Hi, growers keep asking us for a battery carrier that takes crates, tanks and tools through the greenhouse by itself. It has to drive along the concrete main path, then straight onto the heating pipes between the crop rows, and back out again. The growers run these machines themselves and their own mechanic repairs them with hand tools and a welder. Wear parts should be off-the-shelf where possible.

It must carry 500 kg, weigh 300 kg itself and work 16 hours on a charge. Attachments run on 48 V, up to 10 A, and get bolted on anywhere along the deck. I want at least 4.5 km/h on the path and 40 m/min on the pipes. The path is 2.5 m wide, often wet, falls up to 3% and has ramps of 5%; it has to turn round there on the spot. The pipes are 51 mm, 550 mm between centres, with their tops 51 mm above the path. A square bend of the same pipe joins them at the path, and the carrier must get over it fully loaded. Between the crops there is 800 mm of clear width. People load by hand, so keep the deck under 500 mm, also on the pipes.

Pickers work all around it. It must stop by itself before it hits someone, also on a wet floor, and people must be able to stop it by hand. It is warm and humid in there, with fertiliser in the water, so the electrics need IP54. We expect to sell 150 a year. Parts and assembly should stay under €15,000 each. How you make it and who supplies it is up to you.

# The design

**What the path and the pipes ask**

I take 830 kg laden, or 8.14 kN, because I don't yet trust 300 kg for the empty machine. On a 5% ramp that asks 0.41 kN, plus some 0.16 kN of rolling drag. The hard case is the pipe bend: a loaded carrier, on wet concrete, has to climb a 51 mm pipe from standstill.

Turning on the spot settles the floor layout. With a driven pair 300 mm from the rear end, the far corner would sweep a circle of 3.2 m. I put the two driven wheels at mid-length and a castor at each corner. The farthest point is then a rear bumper corner, 991 back and 295 out: a circle of 2.07 m. The body is 1,800 × 720 mm, and the camera and bumpers project from its ends.

**From concrete onto pipe**

Rail wheels could be lowered by actuators, but these would have to lift 2 kN per corner, and they cost money and need repair. I fix the rollers instead. Their 130 mm treads hang 43 above the path, so a pipe lifts the carrier by 8 and frees the castors. Tyres and castors run outside the pipes; everything else must pass over the bend: skirts at 65, belly trays at 61 and swing arms at 60 leave 14, 10 and 9 mm.

The 150 mm flanges hang 18 lower than the top of the bend and meet it 35° off vertical. An undriven axle bearing 2.8 kN would ask 2.8 × tan 35° = 2.0 kN; the tyres give 0.4 × 2.5 = 1.0 kN. A driven flange pulls itself up: at a friction of 0.4 it asks 2.8 × tan(35° − 22°) = 0.65 kN, and about 80 N m at the axle. Driving only the front axle would leave the rear one to be pushed up, with no reserve once the load sits aft. So both axles are driven, at the price of about 20 kg.

The rollers stand 660 ahead of and behind the middle, beyond the castors, whose wheels sweep a radius of 103. Each castor wheel passes a pipe with 8.5 mm to spare, so a solenoid bolt locks its fork straight before docking.

Each rail axle is 30 mm C45 in two UCFL206 flange units. If only two diagonal rollers touch, each bears 4.07 kN, 73 outside its bearing: 297 N m, or 112 MPa. With the peak chain pull and traction added, the sprocket's keyseat sees about 200 MPa. Fatigue there, where the bending reverses at every turn, still has to be worked out. A 750 W servo of 2.4 N m, a 25:1 planetary reducer and a 1:1 chain give 50 N m rated and 150 peak. Rolling takes about 11 N m for both axles together. At 120 rpm the treads run 49 m/min. At the peak the chain pulls 150 / 0.0346 = 4.3 kN, within the 5 kN that the reducer's shaft bears at its middle.

The treads are polyurethane rubber cured onto steel cores, hollowed to radius 32 so that they centre on the pipe. The same rubber covers the flanges, 7 thick, because bare steel would slip on a wet bend.

**Grip that doesn't depend on the load**

Rigidly mounted driven wheels would hang free in the first hollow. Each sits on a 12 mm S355 arm, pivoted 275 ahead and 92 high, so forward braking takes only 92/275, a third of its force, off the tyre. Two springs of 5.8 N/mm, squeezed from 185 to 118, press with 777 N; the lever of 385/275 makes that 1.09 kN at the wheel, and with the arm's weight about 1.25 kN. In a 10 mm hollow 1.0 kN remains. About a quarter more preload would lift the empty carrier off its castors.

The ramp takes 0.57 kN × 0.105 / 2 = 30 N m per wheel. The same servo with a 20:1 right-angle reducer gives 40 rated, and runs at 2,530 rpm for 5 km/h. The right angle lays the motor lengthwise, above the bend. A stub shaft in two 6206 bearings takes the wheel load, so the reducer carries torque only.

The castors carry the rest, 5.64 kN. With the tyres at ride height even two alone would bear 288 kg each, under their 300 kg rating; with the tyres in a 10 mm hollow it would be some 310, slightly over.

**Frame and skin**

An aluminium frame would go far towards the 300 kg. I choose S235 tube because of the price, and because a grower's mechanic can weld it. At 150 a year, sawing, laser cutting, bending and jig welding need no costly tooling. Two 60 × 60 × 4 top rails run the length of the deck. With the payload as a point load at mid-span of 1,432 mm, and nothing else helping, they see 70 MPa at the drilled section. Low 40 × 40 × 3 members carry battery, boxes and axle hangers.

Three 4 mm deck plates lie on the rails and cross beams. They are aluminium, since steel ones would weigh 22 kg more. A tank of 500 kg on four 50 × 50 feet presses 1.23 kN through each; in the middle of the widest field, 331 × 590, that bends the plate by some 5 mm at 130 MPa, and it yields at 160. Under them a 10 mm bar in each rail gives fifteen M8 threads at a pitch of 99, in rows 660 apart, for attachments. Side panels, nose and tail are 2 mm sheet; nose and tail have 3 mm tops.

**Power, stopping and cables**

A 48 V, 60 Ah lithium iron phosphate pack holds 2.9 kWh, or 180 W on average over 16 hours. That suits stop-and-go work, not continuous driving. Drives and controls sit in two folded aluminium boxes on rubber mounts, with gaskets and filter fans.

A safety lidar hangs under the front bumper and sweeps 165° at 121 above the path, where it also catches someone lying down; from the top of the nose, at 467, it would look over them. Two ultrasonic sensors look back, and both ends have a rubber safety edge with 42 of stroke. Laden, wet and level, it brakes at 1 m/s² and stops from 5 km/h in 0.25 s × 1.39 + 1.39² / 2 = 1.3 m. On a 3% fall with the tyres in a hollow I estimate 2.1 m, so the lidar's field reaches 2.4 m. Spring-applied brakes then hold it. The low beam would meet a 5% ramp 0.121 / 0.05 = 2.4 m past its foot, so the carrier slows to 3 km/h, with a shorter field, before it gets there.

Cables enter the boxes through slit strips that pass a plugged lead, so a mechanic can swap a motor or sensor without rewiring. The floor motors' leads loop near the arm pivots, where movement is least. There are no hoses.

**Building and mending it**

The frame is welded, drilled, tapped and coated, then given its rivet nuts. Castors go on first, then the arms with their drives, pins, springs and wheels. At each end the rail gearmotor goes in, then the axle set from below, chain, guard and belly tray. Battery, boxes and harness follow; nose and tail come fitted out from the bench. Side panels and deck close it.

A floor wheel comes off with five M8 screws. The chain is tightened and oiled through a plugged hatch. Bearings, chains, bushes, castors and reducers are catalogue parts, and all four motors are alike. Tyred rims, rollers and chain shoes are our own spares. A roller can't slide out past the sill, so the axle set has to be lowered to change one.

**Check against the brief**

- Payload 500 kg: missed. The stresses above hold for a load near the middle of the deck, and two castors alone over a hollow would be slightly over their rating. Heavier-duty castors must go on, in boxes to suit; their size has to be worked out for off-centre loads too, and their wheels must still clear the pipes, now 8.5 mm away.
- Own mass 300 kg: missed. My sum is about 308 kg, 3% over; steel and the second rail drive are the reasons. With steel deck plates it would be 330. Where the last 8 kg can be saved, and what heavier castors add, has to be worked out.
- Speed: met on the pipes, 49 m/min, and driving forwards on the path, 5 km/h. Missed on the 5% ramps and in reverse, where I hold it to 3 km/h so that it can stop. Will that do for the growers?
- 16 hours: to be tested on a real duty. Steady driving misses it: rolling alone takes 0.16 kN × 1.39 m/s = 0.22 kW. The controls draw some 60 W throughout, and an attachment at its full 10 A takes 0.48 kW, which by itself empties the pack in six hours. Would a midday charge do, or a heavier pack, still further over the 300 kg?
- Turning on the 2.5 m path: met, 2.07 m.
- Clear width 800 mm: met, 720 with the castors locked. On the path they swing out beyond the body.
- Deck under 500 mm: met, 430, and 438 on the pipes.
- Falls and ramps: met on torque; wet grip to be tested.
- Getting over the bend: to be tested on a wet pipe. Bare steel flanges, at wet steel's 0.2, would ask 2.8 × tan 24° = 1.2 kN of the tyres' 1.0 and stall. With rubber on the flanges it rests on a friction of 0.4 between rubber and wet pipe, where 0.65 kN will do; at 0.3 it only just climbs. The rear axle meets the bend with the tyres some 600 past it. Without concrete under them it asks 4.07 × tan 13° = 0.94 kN of the front rollers' 0.4 × 4.07 = 1.6, but at 0.3 it stalls, 1.3 against 1.2. How far does the concrete run? The rubber must be tested for grip and wear.
- Stopping for people: missed at the sides, where no sensor looks behind the nose when it turns on the spot, loaded or empty, and a rear corner sweeps 0.67 m beyond the side. Safety ultrasonic sensors like the tail's must watch both sides in turns; how many, and where they look, has to be worked out, and then tested for gaps between them. Ahead, behind and while docking, to be tested. Tyre grip doesn't grow with the payload, so speed and protective fields are set for the laden case. Docking goes at 0.08 m/s, from which it stops within 29 mm. The lidar's beam passes 70 over the bend, so its field is only narrowed to the body's width and not muted; leaves may cause false stops.
- Stopping by hand: met. Nose, tail and both sides each have a button; with fewer, someone would have to reach round a moving carrier.
- 48 V and fixing points: met on fixing points, with fifteen threads a side. The full 10 A isn't shown: the tail's socket and its fuse are rated at just that, and a fuse in a warm box carries less for long. Both must be chosen larger.
- IP54: to be tested. It applies to the boxes and sealed units; the body around them is open. The castors' solenoids have no rating yet and must be sealed ones.
- Repair by the grower: met in part. Most wear parts are catalogue parts, but tyred rims, rollers and chain shoes come from us, and changing a roller means lowering its axle set. I have to ask the growers whether they can live with that; if not, catalogue wheels must be fitted in.
- €15,000: not costed; parts and assembly have to be priced before release. Steel tube and sheet, fixed rollers, undriven castors and one motor type serve it.

**Still blind at the sides**

Side sensors, heavier-duty castors with sealed solenoids, a larger socket and fuse for attachments, and the saving of the last 8 kg aren't in the model below yet, and they hold up its release. So do the keyseat's fatigue sum, the pricing and the trial of the flanges on a wet pipe.

design.py (build123d, millimetres) builds the pieces and their assembly, and ends with product, the parts list, where each made piece names the folder of its shop programs. Its other words: bodies: what moves as one, the first standing still; joins: how the copies of a body hold; joints: a tree, each at 0 in the pose drawn; stops: copies that meet at the end of a range; couples: gears, screws, belts and cables; rolls: how it runs on the floor; springs: their two ends; cables: drawn only; order: each copy with the way it comes from, and how far; show: about six seconds of the product at work; along: threaded on before the wire is fixed; bends: pressed aside as the other moves; carries: the load of its use; yearly: how many are made in a year; spec: the ratings, loads, sizes and flows of such a product; drives: what moves each axis; tools: tool points with their payload. Part 1 of 4:

FILE: design.py
"""Greenhouse carrier for floor and pipe rail. The nose points to -y; the origin is on the floor under the drive axle."""
import math

from build123d import *


# ---- Body
LENGTH, WIDTH, HEIGHT = 1800, 720, 430
HALF, DECK_END, NOSE_L = WIDTH / 2, 740, 140
NOSE_Y = -DECK_END - NOSE_L
TAIL_Y = NOSE_Y + LENGTH
TAIL_L = TAIL_Y - DECK_END
CORNER_R, SKIN, SEAM = 48, 2, 3
SKIRT_Z = 65
CAP_Z, CAP_T = HEIGHT - 4, 3  # underside and thickness of the nose and tail tops
CAP_SCREW_X, CAP_SCREW_Y = 303, 756
SIDES = (1, -1)

# ---- Deck
DECK_T, DECK_LIP = 4, 16
DECK_Z = HEIGHT - DECK_T
SEAMS, THIRD_ROW_Y, ROW_OFFSET = (-335, 35), 395, 12
MODULE_X, MODULE_HOLE, MODULE_PITCH = 330, 13, 99
STRIP_W, STRIP_T, PLUG_WELD_YS = 20, 10, [s * k * MODULE_PITCH for s in SIDES for k in (1.5, 5.5)]
MODULE_YS = [k * MODULE_PITCH for k in range(-7, 8)]
EDGE_X = 315
EDGE_YS = sorted([-321, 198, 220] + [s * y for s in SIDES for y in (60, 365, 722, *((k + 0.5) * MODULE_PITCH for k in (1, 2, 4, 5, 6)))])
ROW_XS = [k * 50 for k in range(-5, 6)]
ROW_YS = [y + s * ROW_OFFSET for y in SEAMS for s in SIDES] + [THIRD_ROW_Y]
ROW_END_X, CORNER_X, PAIR_YS = 305, 344, (222, 240)  # the rows end on the top rails, and each plate's corners at the seams have a screw
RAIL_SCREWS = [(ROW_END_X, y) for y in ROW_YS] + [(CORNER_X, y) for y in (*ROW_YS[:-1], *PAIR_YS)]
SEAM_SCREWS = [(x, y) for y in ROW_YS for x in ROW_XS] + [(s * x, y) for s in SIDES for x, y in RAIL_SCREWS]

# ---- Frame of welded tube
FRAME_X, FRAME_END, TUBE, TUBE_WALL = 355, 736, 40, 3
RAIL, RAIL_WALL, BEAM_W, SILL_H, SILL_START = 60, 4, 60, 80, 125
RAIL_Z = DECK_Z - RAIL
CROSS_Z = 165
LONG_X, LONG_Z = 200, CROSS_Z + TUBE
FLOOR_Z = LONG_Z + TUBE
SILL_X, END_Y = FRAME_X - TUBE / 2, FRAME_END - TUBE / 2
POST_YS, OUTRIGGER_Y = (-END_Y, SEAMS[0], -145, 260, END_Y), 165
POST_H = RAIL_Z - FLOOR_Z
BEAM_YS, BRIDGE_Y = (*SEAMS, THIRD_ROW_Y + ROW_OFFSET), 560
PLATE, PAD, BRACKET_T, END_PLATE_T, WELD_GAP = 12, 8, 3, 3, 0.3
CAP_ANGLE, CAP_ANGLE_T, CAP_ANGLE_L, CAP_ANGLE_X, TAIL_ANGLE_X = 40, 6, 64, 317, 190
LEDGE_L = 300  # a ledge on each end beam carries the free edge of the nose's or tail's top
DRAIN_D, DRAIN_YS = 10, (-668, -396, -198, 0, 198, 396, 668)  # the top rails shed the water that their module holes let in
TAIL_SCREW_XS = [s * (TAIL_ANGLE_X + CAP_ANGLE_X - CAP_SCREW_X) for s in SIDES]

# ---- Side panels
PANEL_TOP, WINDOW_Z = HEIGHT - DECK_LIP - 2, (250, 366)
WINDOWS = ((-682, -362), (87, 233))
VENT, VENT_R = (-230, 305), 55
ARCH_R, ARCH_Z, WHEEL_ARCH_R, WHEEL_ARCH_Z = 126, 42, 115, 109
TOP_SCREW_Z, PANEL_SCREW_Y = 393, 238
SILL_SCREWS = ((PANEL_SCREW_Y, 222), (END_Y, 190))
PANEL_SCREWS = [(s * y, z) for s in SIDES for y, low in SILL_SCREWS for z in (low, TOP_SCREW_Z)]

# ---- Nose; y from its front face
LIGHT_L, LIGHT_H, LIGHT_Z, LIGHT_RIM, DIFFUSER_T = 450, 13, 408.5, 4, 5
TAPE_T, TAPE_W, LIGHT_END_PLAY = 1, 3, 0.7  # foam tape and play let the diffuser grow in the sun
LIGHT_STEP, LED_Y = SKIN + TAPE_T, DIFFUSER_T + TAPE_T
RECESS_W, RECESS_H, RECESS_D, SCREEN_Z = 208, 150, 20, 304
SCREEN_W, SCREEN_H, SCREEN_BODY, SCREEN_VIEW = 187, 122, (160, 96), (154, 87)
SCREEN_SCREWS = [(a * 87, b * 40) for a in SIDES for b in SIDES]
NOTCH_W, SHELF_Z, NOTCH_D = 500, 160, 68
SHELF_W, LUG_X, LUG_Z = 600, 250, LONG_Z + TUBE / 2
BUMPER_L, BUMPER_H, BUMPER_OUT, BUMPER_Z, BUMPER_CAP_T = 584, 40, 72, 209, 3
BUMPER_CAP_SCREW = (16.5, 5)  # over the bumper's middle, and ahead of the shell
BUMPER_SCREW_XS, CARRIER_FLOOR, CARRIER_D = (-180, -60, 60, 180), 6, 14
BUMPER_LEAD_X, LEAD_SLOT = 278, 18  # the edge's lead slides into a slot at the end of the carrier
LIDAR_Y, LIDAR_BASE, LIDAR_SCREW = 33, 66, 22  # it hangs from the shelf, under the bumper, and looks out below the rail finders
BUTTON, ANTENNA, GLAND = (250, 76), (181, 128), (-126, 360)
FINDER_X, FINDER_Y, FINDER_W, FINDER_L, FINDER_H = 108, 24, 13, 38, 27
FINDER_SCREW, FINDER_SCREW_Z, FINDER_FOOT = 11, -16, 14
PIPE_SENSOR_Y, PIPE_SENSOR_Z = 44, 100  # it sees the pipe at 37 to 60 from its face, and blanks the floor at 88
JUNCTION_Y, JUNCTION_SCREW, JUNCTION_H, JUNCTION_PORTS = 100, 100, 30, [(k - 4.5) * 18 for k in range(10)]
GROMMET_HOLE = 16  # passes an M12 plug
FOOT_W, FOOT_H, FOOT_T, FOOT_SCREW = 36, 27, 5, (13, -7)
TILT_Y, TILT_Z, TILT, TILT_RANGE, ARM_T, LOCK_R = -32, 397, 22, 45, 6, 14
CAMERA_W, CAMERA_H, CAMERA_D, CAMERA_BACK, CAMERA_PLATE_T = 78, 22, 30, -39, 4
CAMERA_SCREW_X, ARM_SCREW_ZS = 22.5, (6, 16)

# ---- Tail; x and y from its rear face as seen from behind
SERVICE_W, SERVICE_H, SERVICE_D, SERVICE_Z = 330, 110, 45, 320
RELEASE_X, RESET_X, ISOLATOR_X, CHARGE_X, MODULE_PLUG_X = 122, 64, 0, -66, -124
SONAR_X, SONAR_Z = 220, 290
TAIL_STOP_X, TAIL_STOP_Z = -270, 385  # on the face itself, so that a hand or a boot can strike it; the nose has its like
SIDE_STOP_X, SIDE_STOP_Y, SIDE_STOP_Z = -328, -610, 308  # right, and mirrored left: the heads stand out of the front windows, flush with the deck's edge

# ---- Castors
CASTOR_X, CASTOR_Y, CASTOR_D, CASTOR_W, TRAIL = 325, 445, 125, 32, 40
CASTOR_BOX_W, CASTOR_BOX_T, CASTOR_BOX_R = 70, 10, 16
CASTOR_H = CROSS_Z - CASTOR_BOX_T
CASTOR_BOLTS = [(a * 22, b * 36.5) for a in SIDES for b in SIDES]
# On the rail a solenoid bolt locks each fork straight, so that no wheel swings against a pipe
BOLT_D, BOLT_Z, BOLT_TIP, BOLT_STROKE, PLUNGER_D, PLUNGER_YS = 7, CASTOR_H - 16.5, -34, 10, 12, (-90, -64)
SOLENOID_W, SOLENOID_YS = 28, (-98, -46)

# ---- Floor drives; the turned pieces have z along the axle, from the middle of the vehicle
WHEEL_D, WHEEL_W, RIM_D, RIM_LIP, DISH = 210, 50, 160, 8, 28
AXLE_Z, WHEEL_IN, WEB_OUT = WHEEL_D / 2, HALF - WHEEL_W, HALF - DISH
WEB_IN, WHEEL_PCD, HUB_D, HUB_SPIGOT, HUB_BORE = WEB_OUT - 10, 74, 96, 50, 25
ARM_IN, ARM_TOP, PIVOT_Y, PIVOT_Z = 210, 62, -275, 92  # a long, low arm: braking takes only a third of its force off the tyre
BUMP, DROOP = 2.5, 3.1  # degrees: 12 up and 15 down at the wheel
UNDER, NOSE_UNDER = 40, 45  # under the axle: arm, housing and reducer pass over the rails' end bend on a loaded tyre; the arm is deeper at its pivot
STOP_Y, STOP_R, BUFFER_D, BUFFER_H = -60, 15, 40, 30
ARM_OUT = ARM_IN + PLATE
BEARING = (30, 62, 16)  # 6206-2RS
BEARING_ZS, SEAT_D = (256, 288), 30.01  # k6
HUB_IN, HUB_OUT = BEARING_ZS[1] + BEARING[2], WEB_OUT + 4
HOUSING_D, HOUSING_FLANGE, HOUSING_T, HOUSING_BORE, SHOULDER_D = 78, 118, 10, 55, 38
STUB_IN, STUB_OUT, STUB_THREAD = ARM_IN + 6, HUB_OUT + 17, 20
GEAR_SIZE, GEAR_SPIGOT, GEAR_PCD, GEAR_SHAFT, GEAR_SHAFT_L, GEAR_COLLAR, GEAR_KEY_Z, GEAR_KEY_L = 2 * UNDER, 70, 90, 20, 40, 25, 22, 32
GEAR_SCREW, ADAPTER_L = 6, 36
BEVEL_Z, BEVEL_REACH, INLINE_L, FLOOR_RATIO, RAIL_RATIO = -127, 80, 105, 20, 25
MOTOR_SIZE, MOTOR_SPIGOT, MOTOR_PCD, MOTOR_SHAFT, MOTOR_L, MOTOR_PLUG, BRAKE_PLUG_Z = 80, 70, 90, 19, 165, 12, -126
PIN_D, BUSH_D, PIVOT_D, PIVOT_IN, PIVOT_OUT, BUSH_FLANGE = 20, 24, 38, 152, 248, 3
LUG_XS = (PIVOT_IN - BUSH_FLANGE - 0.5 - PLATE, PIVOT_OUT + BUSH_FLANGE + 0.5)
PIN_HEAD_Z, PIN_END_Z, PIN_HEAD_D, PIN_HEAD_T, PIN_SCREW = LUG_XS[1] + PLATE, LUG_XS[0] - 2, 48, 5, 17.5
SPRING_Y, SPRING_OFFSET, SPRING_D, SPRING_WIRE, SPRING_COILS, SPRING_FREE, SEAT_T = 110, 50, 50, 5, 12, 185, 4
SPRING_SHELF_Z = AXLE_Z + 6
SPRING_Z = SPRING_SHELF_Z + PAD + SEAT_T
SPRING_L = FLOOR_Z - SEAT_T - SPRING_Z
SPRING_XS = [s * (LONG_X + k * SPRING_OFFSET) for s in SIDES for k in SIDES]
DROOP_FLANGE = 26
DROOP_Z = PIVOT_Z + (SPRING_SHELF_Z - PIVOT_Z) / math.cos(math.radians(DROOP)) - (SPRING_Y + DROOP_FLANGE / 2 - PIVOT_Y) * math.tan(math.radians(DROOP))

# ---- Rail gear for 51 mm pipes at 550 mm centres
# A pipe lifts the vehicle by 8, which frees the castors. The flanges climb 18 over the end bend, and the sprung tyres push for as long as they are on the path.
GAUGE, PIPE_D, LIFT, ROLLER_D, FLANGE_D, RAIL_AXLE_Y, RAIL_AXLE_D, JOURNAL_D = 550, 51, 8, 130, 150, 660, 30, 25
RAIL_AXLE_Z = PIPE_D - LIFT + ROLLER_D / 2
ROLLER_IN, FLANGE_CORE_D, FLANGE_ROOT, ROLLER_OUT, BAND_D = 238, 136, 256, 303, 100
HOLLOW_R, LIP_D, LIP_START = 32, 136, 262  # the tread is hollowed to the pipe, which spreads the load and centres the vehicle
ROLLER_KEY_Z, ROLLER_KEY_L, WASHER_T, CORE_HOLE, CORE_PCD = 269, 50, 5, 22, 68
HANGER_X, HANGER_T, AXLE_SLOT = LONG_X + TUBE / 2, 15, RAIL_AXLE_D + 6
UNIT_BOLT, UNIT_SET_Z = 58.5, 35.5  # UCFL206
CHAIN_PITCH, CHAIN_INNER_W, TEETH, LINKS = 12.7, 7.75, 17, 42  # ISO 606 08B-1
PITCH_R = CHAIN_PITCH / 2 / math.sin(math.pi / TEETH)
CENTRES = (LINKS - TEETH) * CHAIN_PITCH / 2
RAIL_MOTOR_X, RAIL_MOTOR_Z, SPROCKET_L, SPROCKET_HUB, SPROCKET_SET_Z, TOOTH_W = 116, 112, 28, 52, 18, 7.2
# The sprockets' teeth face the reducer, over sunk screws. At the peak of 150 N m the chain pulls 4.3 kN, 11 from the shaft's shoulder and so
# inside the middle of the shaft, where the reducer bears 5 kN; the shaft sees 30 MPa of bending and 49 of torsion, and its key 143.
RAIL_SHAFT, RAIL_SHAFT_L, RAIL_COLLAR, SPROCKET_KEY_L, CHAIN_GAP = 25, 42, 35, 36, 7
RAIL_GEAR_SIZE, RAIL_SPIGOT, RAIL_PCD, RAIL_SCREW = 90, 80, 100, 8
CHAIN_SLOPE = math.asin((RAIL_MOTOR_Z - RAIL_AXLE_Z) / CENTRES)
RAIL_MOTOR_Y = -RAIL_AXLE_Y + CENTRES * math.cos(CHAIN_SLOPE)
SPROCKET_X = RAIL_MOTOR_X + PLATE + CHAIN_GAP
CHAIN_X, SPROCKET_KEY_Z = SPROCKET_X + TOOTH_W / 2, SPROCKET_X + SPROCKET_L / 2
SHOE_D, SHOE_L, SHOE_BORE, SLEEVE_L, SHOE_THROW, SHOE_Y = 52, 35, 18, 24, 11, -581  # half a turn takes up 6 of chain
SHOE_PINS = [(SHOE_THROW - 6, s * 17, 0) for s in SIDES]  # for a pin spanner
SHOE_Z = RAIL_AXLE_Z + (SHOE_Y + RAIL_AXLE_Y) * math.tan(CHAIN_SLOPE) + (PITCH_R + 5.9 + SHOE_D / 2) / math.cos(CHAIN_SLOPE)
BELLY_W, BELLY_Z, BELLY_T, BELLY_SCREW_X = 348, 61, 1.5, 90
HATCH_D, HATCH_Z = 50, 161  # the shoe is set and the chain oiled through this hole, from under the side
GUARD_X, GUARD_Z, GUARD_YS, GUARD_SCREW_YS = BELLY_W / 2 + 2.5, LONG_Z, (-694, -472), (-595, -515)

# ---- Battery and electrics
BATTERY, BATTERY_Y, TRAY_Z, TRAY_T, TRAY_SCREW = (340, 215, 250), 258, 70, 3, 85
BATTERY_Z = TRAY_Z + TRAY_T
BATTERY_TOP = BATTERY_Z + BATTERY[2]
STRAP_W, STRAP_Z, FOAM_T = 70, BATTERY_TOP + 4, 6  # the pads are squeezed by a third
FUSE_SCREW, FUSE_L, FUSE_Z = 24, 80, STRAP_Z + TRAY_T + 16
TERMINAL_Z, TERMINAL_L, TERMINAL_XS, WAKE_X = 290, 14, (-80, 20, 80), 130
BOX, BOX_T, LID_H, LID_GAP, BOX_PLATE_T, MOUNT_H, MOUNT_Y, PILLAR = (500, 280, 126), 2, 16, 4, 6, 15, 110, 120
LID_SEAL_T, GASKET_T, GASKET_OUTER, GASKET_INNER = 2, 3, (BOX[0] + 4, BOX[1] + 4, 2), (BOX[0] - 16, BOX[1] - 16, 2)
CONTROL_Y, POWER_Y = -535, -150
BOX_Z = FLOOR_Z + MOUNT_H
KIT_Z = BOX_Z + BOX_T + BOX_PLATE_T
LID_Z, ENTRY_Z, ENTRY_SLOT, ENTRY_PITCH = KIT_Z + PILLAR, 350, (322, 20), 16
ENTRY_XS = [(k - 9) * ENTRY_PITCH for k in range(19)]
# the membranes that are pierced, and the diameter of the cable in each
ENTRIES = {"Control rear entry": {0: 6, 4: 4, 5: 8, 8: 6, 9: 4, 10: 4, 11: 4, 14: 6, 15: 5, 16: 6}, "Control front entry": {0: 4, 2: 6, 4: 6, 6: 3, 8: 4, 10: 4, 12: 4, 14: 8},
           "Power rear entry": {0: 5, 2: 5, 4: 9, 7: 4, 10: 9, 14: 7, 16: 5, 17: 10, 18: 6},
           "Power front entry": {**dict(enumerate((6, 4, 10, 6, 4, 8, 4, 10, 6, 4, 4, 4, 10, 6))), 15: 5, 16: 6, 18: 4},
           "Bridge entry": {0: 5, 4: 9, 10: 9, 12: 11, 14: 7, 16: 5}}
FAN_CUT, FAN_FRAME, FAN_DEPTH, FAN_Z = 62, 76, 24, BOX_Z + 64  # 15 m3/h keep the power box within 15 K at the drives' rated load
MOUNTS = [(a * LONG_X, b * MOUNT_Y) for a in SIDES for b in SIDES]
FLOOR_NUT_YS = [y + s * MOUNT_Y for y in (CONTROL_Y, POWER_Y) for s in SIDES] + [BATTERY_Y + k * TRAY_SCREW for k in (-1, 0, 1)]
EAR, EAR_T = 7, 2.5
# each unit: its size, and its places on the mounting plate
POWER_KIT = {"Servo drive": ((72, 116, 46), [(-112, -62), (-32, -62), (48, -62), (128, -62)]), "Contactor": ((50, 56, 50), [(-85, 75), (-26, 75)]),
             "Converter 12 V": ((60, 90, 30), [(-147, 72)]), "Converter 24 V": ((60, 90, 36), [(145, 72)]),
             "Bus block": ((80, 80, 34), [(48, 72)]), "Precharge unit": ((36, 56, 30), [(199, 58)]), "Fuse block": ((36, 56, 30), [(-199, 58)]),
             "Brake unit": ((46, 90, 30), [(-190, -42)]), "Brake chopper": ((46, 90, 30), [(190, -42)])}
CONTROL_KIT = {"Computer": ((150, 116, 50), [(-100, -52)]), "Router": ((100, 70, 28), [(-125, 78)]), "Safety relay": ((90, 76, 44), [(-14, 78)])}
# the keyed sockets on each unit's top: x, y, and the diameter of the lead
SOCKETS = {"Servo drive": {"motor": (0, -36, 10), "encoder": (16, -36, 6), "stop": (-22, -12, 5), "host": (24, -8, 5), "can in": (-22, 12, 5), "can out": (22, 12, 5), "supply": (-16, 34, 11)},
           "Contactor": {"in": (5, 13, 9), "tap": (-10, 13, 9), "out": (0, -13, 9), "mirror": (16, -2, 4), "coil": (-12, -14, 4)},
           "Converter 12 V": {"in": (16, 10, 5), "out": (3, -30, 6)},
           "Converter 24 V": {"in": (-8, 38, 5), "board": (-1, -32, 6), "brakes": (-18, -32, 5), "fan": (18, -32, 3)},
           "Bus block": {"minus": (-32, 20, 9), "module": (32, 20, 7), "plus": (-6, 4, 9), "return": (-12, 30, 6), "chopper": (32, -4, 6), "precharge": (14, -8, 4),
                         "drive 1": (-30, -26, 11), "drive 2": (-10, -26, 11), "drive 3": (10, -26, 11), "drive 4": (30, -26, 11)},
           "Precharge unit": {"in": (-9, 20, 4), "out": (-9, -6, 4), "coil 1": (-9, 7, 4), "coil 2": (9, 14, 4), "enable": (-9, -20, 4)},
           "Fuse block": {"plus": (9, 19, 9), "minus": (-10, 19, 6), "12 V": (10, 2, 5), "24 V": (-9, 2, 5), "precharge": (0, -18, 4)},
           "Brake unit": {"relay": (0, -8, 8), "ramp": (15, -24, 4), "supply": (-4, 16, 5), "release": (-15, 36, 5),
                          "drive 1": (15, -10, 5), "drive 2": (15, 2, 5), "drive 3": (15, 14, 5), "drive 4": (15, 26, 5),
                          "brake 1": (15, -37, 4), "brake 2": (-10, 26, 4), "brake 3": (14, 36, 4), "brake 4": (0, 36, 4)},
           "Brake chopper": {"bus": (0, 30, 6)},
           "Computer": {"camera": (-44, -30, 4), "lidar": (-12, -30, 6), "screen": (20, -30, 6), "supply": (-44, 46, 6), "router": (-20, 46, 5), "serial": (62, 27, 4)},
           "Router": {"lan": (5, 0, 5), "antenna": (35, -20, 3)},
           "Safety relay": {"drives": (-34, 14, 8), "tail": (-2, 14, 6), "board": (36, 10, 4), "button": (-2, -28, 4), "lidar": (22, -28, 4), "edge": (36, -14, 4),
                            "ramp": (-38, -8, 4), "mirror 1": (12, 26, 4), "mirror 2": (14, -4, 4), "contactors": (24, 8, 4)}}
BOARD, BOARD_X, BOARD_T, SPACER_H = (110, 130), 100, 1.6, 10
BOARD_HOLES = [(a * (BOARD[0] / 2 - 5), b * (BOARD[1] / 2 - 5)) for a in SIDES for b in SIDES]
BOARD_PLUGS = {"supply": (30, 57), "can": (-2, 57), "tail": (-30, 57), "nose": (-20, -57), "computer": (-48, -25), "relay": (-48, 25), "fan": (48, -25)}
CLIP_Z, CLIP_OUT = 300, 12

# ---- Standard parts
CLEAR = {3: 3.4, 4: 4.5, 5: 5.5, 6: 6.6, 8: 9, 10: 11, 14: 16}
SUNK = {3: (3.4, 6.72), 4: (5, 8.96), 8: (9, 17.92)}  # hole and countersink for ISO 10642
CLINCH = {4: (5.4, 7.9, 2), 6: (8.7, 11, 4)}  # shank, body, height
RIVET_NUT = {5: (7, 9, 13), 6: (9, 11, 16), 8: (11, 13, 18)}  # body, countersunk head, length
KEYS = {6: (6, 3.5, 2.8), 8: (7, 4, 3.3)}  # DIN 6885: height, depth in the shaft, depth in the hub
X, Y, Z = Vector(1, 0, 0), Vector(0, 1, 0), Vector(0, 0, 1)
CUT = Mode.SUBTRACT


# ======== Sketches and features
def sketch(corners, plane=Plane.XY):
    """A face through corners (u, v), or (u, v, radius) where the corner is round."""
    runs = []
    for before, here, after in zip([corners[-1], *corners], corners, [*corners[1:], corners[0]]):
        p = Vector(*here[:2])
        a, b = (Vector(*before[:2]) - p).normalized(), (Vector(*after[:2]) - p).normalized()
        r, half = here[2] if len(here) > 2 else 0, math.radians(a.get_angle(b)) / 2
        runs.append([p + a * (r / math.tan(half)), p + (a + b).normalized() * (r / math.sin(half) - r), p + b * (r / math.tan(half))] if r else [p])
    edges = []
    for run, following in zip(runs, [*runs[1:], runs[0]]):
        if len(run) == 3:
            edges.append(Edge.make_three_point_arc(*run))
        if (following[0] - run[-1]).length > 1e-6:
            edges.append(Edge.make_line(run[-1], following[0]))
    return plane * Face(Wire(edges))


def prism(corners, plane, start, end, mode=Mode.ADD):
    """Extrudes a sketch along its plane's normal."""
    extrude(sketch(corners, plane.offset(start)), end - start, dir=plane.z_dir, mode=mode)


def oblong(w, h, r=0, at=(0, 0)):
    return [(at[0] + a * w / 2, at[1] + b * h / 2, r) for a, b in ((1, 1), (-1, 1), (-1, -1), (1, -1))]


def mirrored(half):
    """An outline that is symmetric about u = 0."""
    return [*half, *((-c[0], *c[1:]) for c in reversed(half))]


def folded(line, t, r):
    """The section of a sheet whose middle follows the line, with inner bend radius r."""
    points = [Vector(*p) for p in line]
    normals = [Z.cross((b - a).normalized()) for a, b in zip(points, points[1:])]
    faces = []
    for side in SIDES:
        face = []
        for p, a, b in zip(points, [normals[0], *normals], [*normals, normals[-1]]):
            q, turn = p + (a + b) * (side * t / 2 / (1 + a.dot(b))), a.cross(b).Z
            face.append((q.X, q.Y, 0 if abs(turn) < 1e-9 else r if turn * side > 0 else r + t))
        faces.append(face)
    return faces[0] + faces[1][::-1]


def spin(profile, mode=Mode.ADD):
    """Revolves a profile of (radius, z) about z."""
    revolve(sketch(profile, Plane.XZ), Axis.Z, mode=mode)


def block(xs, ys, zs, mode=Mode.ADD):
    with Locations([tuple(sum(v) / 2 for v in (xs, ys, zs))]):
        Box(*(abs(v[1] - v[0]) for v in (xs, ys, zs)), mode=mode)


def about(size, at=0):
    return at - size / 2, at + size / 2


def pegs(spots, way, d, length, mode=Mode.ADD):
    with Locations([Plane(spot, z_dir=way) for spot in spots]):
        Cylinder(d / 2, length, align=(Align.CENTER, Align.CENTER, Align.MIN), mode=mode)


def holes(spots, way, d, depth):
    pegs(spots, way, d, depth, CUT)


def disc(d, start, end, mode=Mode.ADD):
    pegs([(0, 0, min(start, end))], Z, d, abs(end - start), mode)


def sunk_holes(spots, way, size, depth):
    with Locations([Plane(spot, z_dir=-way) for spot in spots]):
        CounterSinkHole(SUNK[size][0] / 2, SUNK[size][1] / 2, depth, 90)


def rivet_holes(spots, way, size, wall):
    with Locations([Plane(spot, z_dir=-way) for spot in spots]):
        CounterSinkHole(RIVET_NUT[size][0] / 2, RIVET_NUT[size][1] / 2, wall + 1, 90)


def ring_of(pcd, count, z=0, first=45):
    return [(pcd / 2 * math.cos(a), pcd / 2 * math.sin(a), z) for a in (math.radians(first + k * 360 / count) for k in range(count))]


def hexagon(af, start, end, mode=Mode.ADD):
    prism([p[:2] for p in ring_of(af / math.cos(math.pi / 6), 6, first=0)], Plane.XY, start, end, mode)


def keyseat(shaft, w, length, z):
    """A round-ended seat on the +x side of a shaft along z."""
    prism(oblong(w, length, w / 2, (0, z)), Plane.YZ, shaft / 2 - KEYS[w][1], shaft / 2 + 1, CUT)


def keyway(bore, w, start, end):
    block((0, bore / 2 + KEYS[w][2]), about(w), (start, end), CUT)


def tube(w, h, wall, plane, start, end):
    prism(oblong(w, h, 2 * wall), plane, start, end)
    prism(oblong(w - 2 * wall, h - 2 * wall, wall), plane, start, end, CUT)


def pan(w, l, h, t, plane=Plane.XY):
    """A tray of outer size w x l x h, folded from one sheet, with its floor's underside on the plane."""
    for across, along, u, normal in ((w, l, plane.x_dir, -plane.y_dir), (l, w, plane.y_dir, plane.x_dir)):
        section, mid = Plane(plane.origin, u, normal), (across - t) / 2
        prism(folded([(-mid, h), (-mid, t / 2), (mid, t / 2), (mid, h)], t, t), section, *about(along - 4 * t))
        for s in SIDES:
            prism(oblong(t, h - 2.5 * t, at=(s * mid, (h + 2.5 * t) / 2)), section, *about(along - 2 * t - 0.4))


FRONT = Plane((0, 0, 0), X, -Y)  # u = x, v = z, normal toward the nose


# ======== Frame
def make_top_rail():
    with BuildPart() as part:
        tube(RAIL, RAIL, RAIL_WALL, FRONT, -FRAME_END, FRAME_END)
        middle = FRAME_X - RAIL / 2
        holes([(MODULE_X - middle, y, RAIL / 2) for y in (*MODULE_YS, *PLUG_WELD_YS)], -Z, CLEAR[8], RAIL_WALL)
        holes([(EDGE_X - middle, y, RAIL / 2) for y in sorted({s * y for y in EDGE_YS for s in SIDES})], -Z, 4, RAIL_WALL)  # one rail for both sides
        holes([(x - middle, s * y, RAIL / 2) for x, y in RAIL_SCREWS for s in SIDES], -Z, 3, RAIL_WALL)
        holes([(MODULE_X - middle, y, -RAIL / 2) for y in DRAIN_YS], Z, DRAIN_D, RAIL_WALL)
        rivet_holes([(RAIL / 2, y, z - RAIL_Z - RAIL / 2) for y, z in PANEL_SCREWS if z == TOP_SCREW_Z], -X, 5, RAIL_WALL)
    return part.part


def make_module_strip():
    with BuildPart() as part:
        block(about(STRIP_W), about(2 * FRAME_END - 20), (-STRIP_T, 0))
        holes([(0, y, 0) for y in MODULE_YS], -Z, 8, STRIP_T)
    return part.part


def make_cable_bridge():
    with BuildPart() as part:
        end, low = FRAME_X - RAIL, RAIL_Z + 10
        prism(mirrored([(end, low + 40), (end, low), (190, low, 10), (178, ENTRY_Z - 22, 10)]), FRONT, 0, BOX_T)
        prism(oblong(*ENTRY_SLOT, 5, (0, ENTRY_Z)), FRONT, 0, BOX_T, CUT)
    return part.part


def make_long_member():
    with BuildPart() as part:
        tube(TUBE, TUBE, TUBE_WALL, FRONT, TUBE - FRAME_END, FRAME_END - TUBE)
        rivet_holes([(0, y, TUBE / 2) for y in FLOOR_NUT_YS], -Z, 6, TUBE_WALL)
        rivet_holes([(0, 0, -TUBE / 2)], Z, 8, TUBE_WALL)
    return part.part


def make_sill():
    with BuildPart() as part:
        tube(TUBE, SILL_H, TUBE_WALL, FRONT, SILL_START, FRAME_END)
        for s in SIDES:  # one sill for all four corners
            rivet_holes([(s * TUBE / 2, -y, z - CROSS_Z - SILL_H / 2) for y, z in SILL_SCREWS], -s * X, 5, TUBE_WALL)
    return part.part


def make_deck_beam():
    with BuildPart() as part:
        tube(BEAM_W, TUBE, TUBE_WALL, Plane.YZ, RAIL - FRAME_X, FRAME_X - RAIL)
        holes([(x, s * ROW_OFFSET, TUBE / 2) for x in ROW_XS for s in SIDES], -Z, 3, TUBE_WALL)
    return part.part


def make_end_beam():
    with BuildPart() as part:
        tube(TUBE, TUBE, TUBE_WALL, Plane.YZ, RAIL - FRAME_X, FRAME_X - RAIL)
        for d, depth in ((CLEAR[6], TUBE), (14, TUBE_WALL)):  # the heads pass the inner wall
            holes([(x, -TUBE / 2, 0) for x in TAIL_SCREW_XS], Y, d, depth)
    return part.part


def make_cross_member():
    with BuildPart() as part:
        tube(TUBE, TUBE, TUBE_WALL, Plane.YZ, TUBE - FRAME_X, FRAME_X - TUBE)
        rivet_holes([(s * BELLY_SCREW_X, TUBE / 2, 0) for s in SIDES], -Y, 5, TUBE_WALL)
    return part.part


def make_end_member():
    with BuildPart() as part:
        tube(TUBE, TUBE, TUBE_WALL, Plane.YZ, TUBE - FRAME_X, FRAME_X - TUBE)
        for d, depth in ((CLEAR[6], TUBE), (14, TUBE_WALL)):  # the heads pass the inner wall
            holes([(s * LUG_X, TUBE / 2, 0) for s in SIDES], -Y, d, depth)
        rivet_holes([(s * BELLY_SCREW_X, 0, -TUBE / 2) for s in SIDES], Z, 5, TUBE_WALL)
    return part.part


def make_outrigger():
    with BuildPart() as part:
        tube(TUBE, TUBE, TUBE_WALL, Plane.YZ, *about(SILL_X - LONG_X - TUBE))
    return part.part


def make_post():
    with BuildPart() as part:
        tube(TUBE, TUBE, TUBE_WALL, Plane.XY, 0, POST_H)
        rivet_holes([(TUBE / 2, 0, CLIP_Z - FLOOR_Z)], -X, 5, TUBE_WALL)  # takes a cable holder, and vents the tube
    return part.part


def end_plate(w, h, wall):
    with BuildPart() as part:
        prism(oblong(w - 2 * wall - WELD_GAP, h - 2 * wall - WELD_GAP, wall), FRONT, *about(END_PLATE_T))
    return part.part


def make_rail_end_plate():
    return end_plate(RAIL, RAIL, RAIL_WALL)


def make_sill_end_plate():
    return end_plate(TUBE, SILL_H, TUBE_WALL)


def angle_bar(length):
    leg, t = -CAP_ANGLE, -CAP_ANGLE_T
    prism([(0, 0), (leg, 0), (leg, t), (t, t), (t, leg), (0, leg)], Plane.YZ, *about(length))


def make_cap_angle():
    with BuildPart() as part:
        angle_bar(CAP_ANGLE_L)
        holes([(s * (CAP_ANGLE_X - CAP_SCREW_X), FRAME_END - CAP_SCREW_Y, 0) for s in SIDES], -Z, 6, CAP_ANGLE_T)
    return part.part


def make_top_ledge():
    with BuildPart() as part:
        angle_bar(LEDGE_L)
    return part.part


def make_castor_box():
    with BuildPart() as part:
        leg, top = ARCH_R + CASTOR_BOX_T / 2, CASTOR_H + CASTOR_BOX_T / 2
        section = folded([(-leg, SKIRT_Z), (-leg, top), (leg, top), (leg, SKIRT_Z)], CASTOR_BOX_T, CASTOR_BOX_R)
        prism(section, Plane.YZ, *about(CASTOR_BOX_W))
        holes([(CASTOR_X - FRAME_X + CASTOR_BOX_W / 2 + x, y, CASTOR_H) for x, y in CASTOR_BOLTS], Z, 8, CASTOR_BOX_T)
    return part.part


def make_axle_hanger():
    with BuildPart() as part:
        top, neck, slot = FLOOR_Z - RAIL_AXLE_Z - 10, LONG_Z - RAIL_AXLE_Z, AXLE_SLOT / 2
        prism(mirrored([(slot, slot, slot), (slot, -35, 3), (75, -25, 10), (75, 30, 10), (26, neck - 8, 10), (26, top, 3)]), Plane.YZ, 0, HANGER_T)
        holes([(0, s * UNIT_BOLT, 0) for s in SIDES], X, 14, HANGER_T)
    return part.part


def make_pivot_lug():
    with BuildPart() as part:
        seat, jaw = CROSS_Z - PIVOT_Z, TUBE / 2 + 0.2
        prism(mirrored([(jaw, seat), (jaw, seat + 30), (36, seat + 30, 2), (36, seat - 10, 20), (26, -26, 20)]), Plane.YZ, 0, PLATE)
        holes([(0, 0, 0)], X, PIN_D, PLATE)
        holes([(0, 0, PIN_SCREW)], X, 6, PLATE)
    return part.part


def make_spring_plate():
    with BuildPart() as part:
        prism(oblong(2 * SPRING_OFFSET + 60, 60, 8), Plane.XY, 0, PLATE)
        holes([(s * SPRING_OFFSET, 0, 0) for s in SIDES], Z, 12, PLATE)
    return part.part


def make_rail_motor_plate():
    """It carries the gearmotor, and is the inner wall of the chain's case."""
    with BuildPart() as part:
        front, beam, rear = 3 - FRAME_END, -CASTOR_Y - TUBE / 2, TUBE / 2 - CASTOR_Y - 3
        low, slot, crown = BELLY_Z + 4, about(AXLE_SLOT, -RAIL_AXLE_Y), RAIL_AXLE_Z + AXLE_SLOT / 2
        outline = [(beam, CROSS_Z), (beam, GUARD_Z), (front, GUARD_Z), (front, low, 3), (slot[0], low, 3),
                   (slot[0], crown, AXLE_SLOT / 2), (slot[1], crown, AXLE_SLOT / 2), (slot[1], low, 3), (rear, low, 3), (rear, CROSS_Z)]
        prism([(y - RAIL_MOTOR_Y, z - RAIL_MOTOR_Z, *r) for y, z, *r in outline], Plane.YZ, 0, PLATE)
        holes([(0, 0, 0)], X, RAIL_SPIGOT, PLATE)
        sunk_holes([(PLATE, y, z) for y, z, _ in ring_of(RAIL_PCD, 4)], -X, RAIL_SCREW, PLATE)
        holes([(0, SHOE_Y - RAIL_MOTOR_Y, SHOE_Z - SHOE_THROW - RAIL_MOTOR_Z)], X, 10, PLATE)
        holes([(PLATE / 2, y - RAIL_MOTOR_Y, GUARD_Z - RAIL_MOTOR_Z) for y in GUARD_SCREW_YS], -Z, 5, 14)
    return part.part


def make_stop_bracket():
    with BuildPart() as part:
        prism(mirrored([(35, FLOOR_Z), (35, RAIL_Z)]), Plane.YZ, 0, BRACKET_T)
        holes([(0, 0, SIDE_STOP_Z)], X, 22.5, BRACKET_T)
    return part.part


# ======== Deck and side panels
def deck_plate(start, end):
    middle = (start + end) / 2
    with BuildPart() as part:
        edge = HALF - DECK_T / 2
        prism(folded(mirrored([(edge, -DECK_LIP), (edge, -DECK_T / 2)]), DECK_T, DECK_T), FRONT, *about(end - start))
        on_plate = lambda xs, ys: [(x, y - middle, 0) for x in xs for y in ys if start < y < end]
        holes(on_plate((-MODULE_X, MODULE_X), MODULE_YS), -Z, MODULE_HOLE, DECK_T)
        sunk_holes(on_plate((-EDGE_X, EDGE_X), EDGE_YS), -Z, 4, DECK_T)
        sunk_holes([(x, y - middle, 0) for x, y in SEAM_SCREWS if start < y < end], -Z, 3, DECK_T)
    return part.part


DECK_SPANS = [(a + SEAM / 2, b - SEAM / 2) for a, b in zip((-DECK_END, *SEAMS), (*SEAMS, DECK_END))]


def make_front_deck():
    return deck_plate(*DECK_SPANS[0])


def make_middle_deck():
    return deck_plate(*DECK_SPANS[1])


def make_rear_deck():
    return deck_plate(*DECK_SPANS[2])


def vent_slot(centre, r, w, start, end):
    """A curved slot through the side panel, between two angles."""
    at = lambda radius, angle: Vector(0, centre[0] + radius * math.cos(math.radians(angle)), centre[1] + radius * math.sin(math.radians(angle)))
    arcs = [Edge.make_three_point_arc(*(at(radius, a) for a in (start, (start + end) / 2, end))) for radius in (r, r - w)]
    ends = [Edge.make_line(at(r, a), at(r - w, a)) for a in (start, end)]
    extrude(Face(Wire(arcs + ends)), SKIN, dir=X, mode=CUT)


def make_side_panel():
    with BuildPart() as part:
        end = DECK_END - SEAM
        prism(mirrored([(end, SKIRT_Z), (end, PANEL_TOP)]), Plane.YZ, 0, SKIN)
        holes([(0, s * CASTOR_Y, ARCH_Z) for s in SIDES], X, 2 * ARCH_R, SKIN)
        prism(mirrored([(WHEEL_ARCH_R, 0), (WHEEL_ARCH_R, WHEEL_ARCH_Z + WHEEL_ARCH_R, WHEEL_ARCH_R)]), Plane.YZ, 0, SKIN, CUT)
        for window in WINDOWS:
            block((0, SKIN), window, WINDOW_Z, CUT)
        for turn in (0, 180):  # the round vent: two rings of slots and two eyes about a slanted bar
            vent_slot(VENT, VENT_R, 8, turn + 22, turn + 130)
            vent_slot(VENT, VENT_R, 8, turn + 138, turn + 188)
            vent_slot(VENT, VENT_R - 16, 8, turn + 26, turn + 184)
        holes([(0, VENT[0] - s * 4, VENT[1] + s * 15) for s in SIDES], X, 22, SKIN)
        holes([(0, y, z) for y, z in PANEL_SCREWS], X, CLEAR[5], SKIN)
    return part.part


# ======== Nose and tail: the origin is on the floor under the end face, and y points inward
def shell(length):
    side, back = HALF - SKIN / 2, length - SEAM / 2
    prism(folded(mirrored([(side, back), (side, SKIN / 2)]), SKIN, CORNER_R - SKIN), Plane.XY, SKIRT_Z, CAP_Z)


def cap_top(length):
    prism(mirrored([(HALF, length - SEAM / 2), (HALF, 0, CORNER_R)]), Plane.XY, 0, CAP_T)


def shelf(length):
    """A floor across the cap, with two upturned lugs that are screwed to the frame"""
    back, high = length + DECK_END - FRAME_END, LUG_Z - SHELF_Z
    prism(folded([(SKIN, SKIN / 2), (back - SKIN / 2, SKIN / 2), (back - SKIN / 2, high + 14)], SKIN, SKIN), Plane.YZ, *about(SHELF_W))
    prism(oblong(2 * LUG_X - 90, 40, 5, (0, back + 4)), Plane.XY, 0, high + 14, CUT)
    holes([(s * LUG_X, back, high) for s in SIDES], -Y, CLINCH[6][0], SKIN)
    holes([(s * JUNCTION_SCREW, JUNCTION_Y, 0) for s in SIDES], Z, CLINCH[4][0], SKIN)


def bumper_holes():
    holes([(x, 0, BUMPER_Z) for x in BUMPER_SCREW_XS], Y, CLEAR[5], SKIN)
    holes([(BUMPER_LEAD_X, 0, BUMPER_Z)], Y, GROMMET_HOLE, SKIN)


def make_nose_shell():
    with BuildPart() as part:
        shell(NOSE_L)
        block(about(LIGHT_L + 2 * LIGHT_END_PLAY), (0, SKIN), about(LIGHT_H + 0.4, LIGHT_Z), CUT)
        block(about(RECESS_W), (0, SKIN), about(RECESS_H, SCREEN_Z), CUT)
        block(about(NOTCH_W), (0, SKIN), (0, SHELF_Z), CUT)
        bumper_holes()
        holes([(s * FOOT_SCREW[0], 0, TILT_Z + FOOT_SCREW[1]) for s in SIDES], Y, CLEAR[4], SKIN)
        holes([(GLAND[0], 0, GLAND[1])], Y, 16.5, SKIN)
        holes([(TAIL_STOP_X, 0, TAIL_STOP_Z)], Y, 22.5, SKIN)
    return part.part


LIDAR_SCREWS = [(a * LIDAR_SCREW, LIDAR_Y + b * LIDAR_SCREW) for a in SIDES for b in SIDES]


def make_nose_top():
    with BuildPart() as part:
        cap_top(NOSE_L)
        holes([(s * CAP_SCREW_X, -NOSE_Y - CAP_SCREW_Y, 0) for s in SIDES], Z, CLEAR[6], CAP_T)
        holes([(*BUTTON, 0)], Z, 22.5, CAP_T)
        holes([(*ANTENNA, 0)], Z, 6.5, CAP_T)
    return part.part


FINDER_FEET = [(s * (FINDER_X - FINDER_W / 2 - FINDER_FOOT), FINDER_Y + k * FINDER_SCREW) for s in SIDES for k in SIDES]


def make_nose_shelf():
    with BuildPart() as part:
        shelf(NOSE_L)
        holes([(*spot, 0) for spot in FINDER_FEET], Z, CLINCH[4][0], SKIN)
        holes([(*spot, 0) for spot in LIDAR_SCREWS], Z, CLEAR[4], SKIN)
        holes([(0, LIDAR_Y, 0)], Z, 22.5, SKIN)
        holes([(s * FINDER_X, FINDER_Y, 0) for s in SIDES], Z, GROMMET_HOLE, SKIN)
        holes([(s * GAUGE / 2, PIPE_SENSOR_Y, 0) for s in SIDES], Z, GROMMET_HOLE, SKIN)
    return part.part


def make_recess_wall():
    with BuildPart() as part:
        side = (NOTCH_W + SKIN) / 2
        prism(folded(mirrored([(side, SKIN), (side, NOTCH_D + SKIN / 2)]), SKIN, SKIN), Plane.XY, SKIRT_Z, SHELF_Z)
    return part.part


def make_sensor_plate():
    with BuildPart() as part:
        prism(oblong(GAUGE - NOTCH_W - 2 * SKIN, 40), Plane.XY, 0, BRACKET_T)
        holes([(0, 0, 0)], Z, 18.5, BRACKET_T)
    return part.part


def make_screen_pan():
    with BuildPart() as part:
        pan(RECESS_W + 2 * SKIN, RECESS_H + 2 * SKIN, RECESS_D, SKIN)
        prism(oblong(SCREEN_BODY[0] + 1, SCREEN_BODY[1] + 1, 2), Plane.XY, 0, SKIN, CUT)
        holes([(*spot, 0) for spot in SCREEN_SCREWS], Z, CLEAR[3], SKIN)
    return part.part


def make_tail_shell():
    with BuildPart() as part:
        shell(TAIL_L)
        block(about(SERVICE_W), (0, SKIN), about(SERVICE_H, SERVICE_Z), CUT)
        holes([(s * SONAR_X, 0, SONAR_Z) for s in SIDES], Y, 30.5, SKIN)
        holes([(TAIL_STOP_X, 0, TAIL_STOP_Z)], Y, 22.5, SKIN)
        bumper_holes()
    return part.part


def make_tail_top():
    with BuildPart() as part:
        cap_top(TAIL_L)
    return part.part


def make_tail_shelf():
    with BuildPart() as part:
        shelf(TAIL_L)
    return part.part


def make_service_pan():
    with BuildPart() as part:
        pan(SERVICE_W + 2 * SKIN, SERVICE_H + 2 * SKIN, SERVICE_D, SKIN)
        holes([(RESET_X, 0, 0)], Z, 22.5, SKIN)
        holes([(x, 0, 0) for x in (ISOLATOR_X, CHARGE_X, MODULE_PLUG_X, RELEASE_X)], Z, 30.5, SKIN)
    return part.part


# ======== Fittings of the nose
def make_diffuser():
    with BuildPart() as part:
        prism(oblong(LIGHT_L + 2 * LIGHT_RIM, LIGHT_H + 2 * LIGHT_RIM), Plane.XY, -DIFFUSER_T, -LIGHT_STEP)  # bonding rim
        prism(oblong(LIGHT_L, LIGHT_H), Plane.XY, -LIGHT_STEP, 0)
    return part.part


def make_light_tape():
    with BuildPart() as part:
        length, height = LIGHT_L + 2 * LIGHT_RIM, LIGHT_H + 2 * LIGHT_RIM
        block(about(length), about(height), (-TAPE_T, 0))
        block(about(length - 2 * TAPE_W), about(height - 2 * TAPE_W), (-TAPE_T, 0), CUT)
    return part.part


def make_led_bar():
    with BuildPart() as part:
        block(about(LIGHT_L + 6), about(LIGHT_H + 5), (-9, 0))
        block(about(LIGHT_L), about(LIGHT_H - 1), (-6, 0), CUT)
    return part.part


# the bumper's sections are (height from its middle, distance ahead of the nose)
AHEAD = Plane((0, 0, 0), Z, X)
CARRIER_HALF = [(BUMPER_H / 2, 0), (BUMPER_H / 2, CARRIER_D), (10, CARRIER_D), (10, CARRIER_D - 3), (14.5, CARRIER_D - 3), (14.5, CARRIER_FLOOR)]
EDGE_HALF = [(BUMPER_H / 2, CARRIER_D), (BUMPER_H / 2, 20, 5), (17, 26, 8), (12.5, BUMPER_OUT - 11), (14.5, BUMPER_OUT - 10, 1), (13, BUMPER_OUT, 7)]  # it ends in a bead
CHAMBER_HALF = [(12, 22, 3), (7, BUMPER_OUT - 8, 5)]

BUMPER_CAP = [(BUMPER_H / 2 + 3, 0, 2), (BUMPER_H / 2 + 3, 14, 8), (BUMPER_H / 2 - 1, 26, 12), (13.5, BUMPER_OUT - 1, 7),
              (-13.5, BUMPER_OUT - 1, 7), (-BUMPER_H / 2, 24, 40), (-BUMPER_H / 2, 0, 2)]


def make_bumper_carrier():
    with BuildPart() as part:
        prism(mirrored(CARRIER_HALF), AHEAD, *about(BUMPER_L))
        holes([(x, 0, 0) for x in BUMPER_SCREW_XS], -Y, 5, CARRIER_FLOOR)
        prism(oblong(2 * (BUMPER_L / 2 - BUMPER_LEAD_X) + LEAD_SLOT, LEAD_SLOT, LEAD_SLOT / 2, (BUMPER_L / 2, 0)), FRONT, 0, CARRIER_FLOOR, CUT)
        for s in SIDES:
            holes([(s * BUMPER_L / 2, -BUMPER_CAP_SCREW[1], BUMPER_CAP_SCREW[0])], -s * X, 3, 10)
    return part.part


def make_safety_edge():
    with BuildPart() as part:
        foot = [(14.3, CARRIER_FLOOR + 0.6), (14.3, CARRIER_D - 3), (9.8, CARRIER_D - 3), (9.8, CARRIER_D)]
        prism(mirrored(foot + EDGE_HALF), AHEAD, *about(BUMPER_L))
        prism(mirrored(CHAMBER_HALF), AHEAD, *about(BUMPER_L), CUT)
    return part.part


def make_bumper_cap():
    """Soft rubber, bonded over the chamber's end and set back from the bead, so that it folds with the edge."""
    with BuildPart() as part:
        prism(BUMPER_CAP, Plane.XY, 0, BUMPER_CAP_T)
        holes([(*BUMPER_CAP_SCREW, 0)], Z, CLEAR[3], BUMPER_CAP_T)
    return part.part


def make_finder_bracket():
    with BuildPart() as part:
        prism(folded([(-SKIN / 2, -FINDER_H + 3), (-SKIN / 2, -SKIN / 2), (-FINDER_FOOT - 7, -SKIN / 2)], SKIN, SKIN), FRONT, *about(FINDER_L - 2))
        holes([(0, s * FINDER_SCREW, FINDER_SCREW_Z) for s in SIDES], -X, CLEAR[3], SKIN)
        holes([(-FINDER_FOOT, s * FINDER_SCREW, 0) for s in SIDES], -Z, CLEAR[4], SKIN)
    return part.part


def make_rail_finder():
    with BuildPart() as part:
        back = FINDER_L / 2
        prism([(-back, -0.5), (-back, -FINDER_H - 2, 2), (back - 12, -FINDER_H - 2, 10), (back, -14, 6), (back, -0.5)], Plane.YZ, *about(FINDER_W))
        disc(7, -0.5, 4)
        holes([(-FINDER_W / 2, s * FINDER_SCREW, FINDER_SCREW_Z) for s in SIDES], X, 3, FINDER_W)
    return part.part


def make_camera_foot():
    with BuildPart() as part:
        prism(oblong(FOOT_W, FOOT_H, 4), FRONT, 0, FOOT_T)
        holes([(s * FOOT_SCREW[0], 0, FOOT_SCREW[1]) for s in SIDES], -Y, CLEAR[4], FOOT_T)
    return part.part


def make_camera_lug():
    with BuildPart() as part:
        prism([(-FOOT_T, -11), (-FOOT_T, 11), (TILT_Y - 8, 8, 7), (TILT_Y - 8, -8, 7)], Plane.YZ, ARM_T / 2, ARM_T / 2 + FOOT_T)
        holes([(0, TILT_Y, 0)], X, CLEAR[4], FOOT_W)
        holes([(0, TILT_Y + LOCK_R, 0)], X, 4, FOOT_W)
    return part.part


def make_foot_backing():
    with BuildPart() as part:
        low = SCREEN_Z + RECESS_H / 2 + SKIN - TILT_Z
        block(about(120), (0, FOOT_T), (low, low + 15))
        holes([(s * FOOT_SCREW[0], 0, FOOT_SCREW[1]) for s in SIDES], Y, 4, FOOT_T)
    return part.part


def make_camera_arm():
    with BuildPart() as part:
        polar = lambda r, angle: (r * math.cos(math.radians(angle)), r * math.sin(math.radians(angle)))
        tail = [(*polar(LOCK_R + 9, angle - TILT_RANGE / 2), 6) for angle in (-50, 0, 50)]
        prism([*tail, (CAMERA_BACK + 6, CAMERA_H, 6), (CAMERA_BACK, CAMERA_H), (CAMERA_BACK, 0)], Plane.YZ, *about(ARM_T))
        play = math.degrees((CLEAR[4] - 4) / 2 / LOCK_R)
        with BuildSketch(Plane.YZ):  # the slot's ends stop on the lock screw
            SlotArc(Edge.make_three_point_arc(*(polar(LOCK_R, a) for a in (-play, -TILT_RANGE / 2, play - TILT_RANGE))), CLEAR[4])
        extrude(amount=ARM_T, both=True, mode=CUT)
        holes([(-ARM_T / 2, 0, 0)], X, CLEAR[4], ARM_T)
        holes([(0, CAMERA_BACK, z) for z in ARM_SCREW_ZS], Y, 3, 8)
    return part.part


def make_camera_plate():
    with BuildPart() as part:
        prism(oblong(CAMERA_W + 3, CAMERA_H + 3, 3, (0, CAMERA_H / 2)), FRONT, 0, CAMERA_PLATE_T)
        sunk_holes([(0, -CAMERA_PLATE_T, z) for z in ARM_SCREW_ZS], Y, 3, CAMERA_PLATE_T)
        holes([(s * CAMERA_SCREW_X, 0, CAMERA_H / 2) for s in SIDES], -Y, CLEAR[3], CAMERA_PLATE_T)
    return part.part


def make_depth_camera():
    with BuildPart() as part:
        loft([sketch(oblong(CAMERA_W, CAMERA_H, 3), FRONT), sketch(oblong(CAMERA_W - 2, CAMERA_H - 3, 3), FRONT.offset(CAMERA_D))], ruled=True)
        for x, w in ((-22, 10), (2, 5), (12, 7), (26, 10)):  # lens and projector windows
            prism(oblong(w, 10, 2, (x, 0)), FRONT, CAMERA_D - 1, CAMERA_D, CUT)
        pegs([(1 - CAMERA_W / 2, -12, 0)], -X, 8, 20)  # USB plug
        holes([(s * CAMERA_SCREW_X, 0, 0) for s in SIDES], -Y, 3, 7)
    return part.part


def make_lidar():
    with BuildPart() as part:
        prism(oblong(LIDAR_BASE, LIDAR_BASE, 14), Plane.XY, 0, 29)
        fillet(part.edges().group_by(Axis.Z)[-1], 2)
        spin([(0, 29), (31.5, 29), (32.5, 48), (33.5, 48), (33.5, 60, 1), (3, 60), (2, 59.5), (0, 59.5)])
        disc(14, -12, 0)  # socket
        holes([(x, y - LIDAR_Y, 0) for x, y in LIDAR_SCREWS], Z, 4, 9)
    return part.part


def make_screen_case():
    with BuildPart() as part:
        prism(oblong(SCREEN_W, SCREEN_H, 9), Plane.XY, 0, 8)
        prism(oblong(SCREEN_W - 5, SCREEN_H - 5, 6.5), Plane.XY, 6.5, 8, CUT)
        prism(oblong(*SCREEN_BODY, 3), Plane.XY, -26, 0)
        holes([(*spot, 0) for spot in SCREEN_SCREWS], Z, 3, 5.5)
    return part.part


def make_screen_bezel():
    with BuildPart() as part:
        prism(oblong(SCREEN_W - 5, SCREEN_H - 5, 6.5), Plane.XY, 6.5, 8)
        prism(oblong(*SCREEN_VIEW), Plane.XY, 6.5, 8, CUT)
    return part.part


def make_screen_display():
    with BuildPart() as part:
        prism(oblong(*SCREEN_VIEW), Plane.XY, 6.5, 7.6)
    return part.part


def panel_device(thread, behind, head):
    """A device for a round hole: its threaded barrel lies under z = 0, the head's profile above."""
    with BuildPart() as part:
        spin([(0, -behind), (thread / 2 - 1, -behind), (thread / 2, 1 - behind), (thread / 2, 0), *head, (0, head[-1][1])])
    return part.part


def make_push_button():
    return panel_device(22, 30, [(12.5, 0), (12.5, 2.5, 1), (10, 2.5), (10, 2.2), (9.6, 2.2), (9.6, 3)])


def make_antenna():
    return panel_device(6, 12, [(4.5, 0), (4.5, 2), (3, 3), (4, 7), (4, 12, 3)])


def make_stop_button():
    return panel_device(22, 34, [(15, 0), (15, 10), (10, 12), (10, 18), (20, 20), (20, 32, 8)])


def make_isolator():
    with BuildPart() as part:
        add(panel_device(30, 45, [(26, 0), (26, 8, 3), (18, 8), (17, 16)]))
        prism(oblong(10, 44, 4), Plane.XY, 16, 34)
    return part.part


def make_socket():
    return panel_device(30, 36, [(21, 0), (21, 4), (18, 4), (18, 20, 3)])


def make_sonar():
    return panel_device(30, 48, [(18, 0), (18, 3, 1), (13, 3), (13, 2)])


def make_pipe_sensor():
    return panel_device(18, 34, [(12, 0), (12, 4), (9, 4), (9, 12, 1)])


def make_junction_box():
    with BuildPart() as part:
        prism(oblong(2 * JUNCTION_SCREW + 14, 30, 5), Plane.XY, 0, 4)
        prism(oblong(2 * JUNCTION_SCREW - 14, 30, 3), Plane.XY, 4, 18)
        pegs([(x, 0, 18) for x in JUNCTION_PORTS], Z, 14, JUNCTION_H - 18)
        holes([(s * JUNCTION_SCREW, 0, 0) for s in SIDES], Z, CLEAR[4], 4)
    return part.part


# ======== Castors
def make_castor_plate():
    with BuildPart() as part:
        prism(oblong(62, 92, 8), Plane.XY, CASTOR_H - 5, CASTOR_H)
        spin([(0, CASTOR_H - 5), (28, CASTOR_H - 5), (28, CASTOR_H - 12), (8, CASTOR_H - 12), (8, CASTOR_H - 21), (14, CASTOR_H - 21), (14, CASTOR_H - 25), (0, CASTOR_H - 25)])
        holes([(*spot, CASTOR_H) for spot in CASTOR_BOLTS], -Z, CLEAR[8], 5)
        block(about(SOLENOID_W), SOLENOID_YS, (BOLT_Z - 9, CASTOR_H))  # solenoid and bolt guide
        block(about(16), (SOLENOID_YS[1], BOLT_TIP - 3), (BOLT_Z - 6, CASTOR_H - 5))
        holes([(0, PLUNGER_YS[0], BOLT_Z)], Y, PLUNGER_D + 0.2, PLUNGER_YS[1] - PLUNGER_YS[0] + BOLT_STROKE)
        holes([(0, PLUNGER_YS[1], BOLT_Z)], Y, BOLT_D + 0.1, BOLT_TIP - PLUNGER_YS[1])
    return part.part


def make_castor_lock():
    with BuildPart() as part:
        back, front = PLUNGER_YS
        spin([(0, back), (PLUNGER_D / 2, back), (PLUNGER_D / 2, front), (BOLT_D / 2, front), (BOLT_D / 2, BOLT_TIP - 1), (BOLT_D / 2 - 1, BOLT_TIP), (0, BOLT_TIP)])
    return part.part


def make_castor_fork():
    with BuildPart() as part:
        crown, axle, inner = CASTOR_H - 12.05, CASTOR_D / 2, CASTOR_W / 2 + 2
        disc(60, crown - 8.9, crown)
        for s in SIDES:
            prism([(-20, crown - 4), (22, crown - 4), (TRAIL + 14, axle + 22, 30), (TRAIL + 12, axle - 16, 12), (TRAIL - 14, axle - 10, 10), (-20, crown - 24, 20)], Plane.YZ, s * inner, s * (inner + 4))
        pegs([(-inner - 9, TRAIL, axle)], X, 12, 2 * inner + 18)
        for s in SIDES:
            pegs([(s * (inner + 4), TRAIL, axle)], s * X, 18, 5)
            pegs([(s * inner, TRAIL, axle)], -s * X, 18, 1.9)
        disc(16.1, crown - 10, crown, CUT)
        block(about(BOLT_D + 0.3), (BOLT_TIP, BOLT_TIP + BOLT_STROKE + 1), (crown - 10, crown), CUT)  # notch for the bolt
    return part.part


def make_castor_wheel():
    with BuildPart() as part:
        r, w = CASTOR_D / 2, CASTOR_W / 2
        side = [(6.05, w), (18, w), (22, w - 3), (r - 15, w - 3), (r - 15, w - 5), (r - 13, w - 5), (r - 13, w), (r, w, 5)]  # a seam parts disc and tread
        spin([*side, *((c[0], -c[1], *c[2:]) for c in reversed(side))])
    return part.part
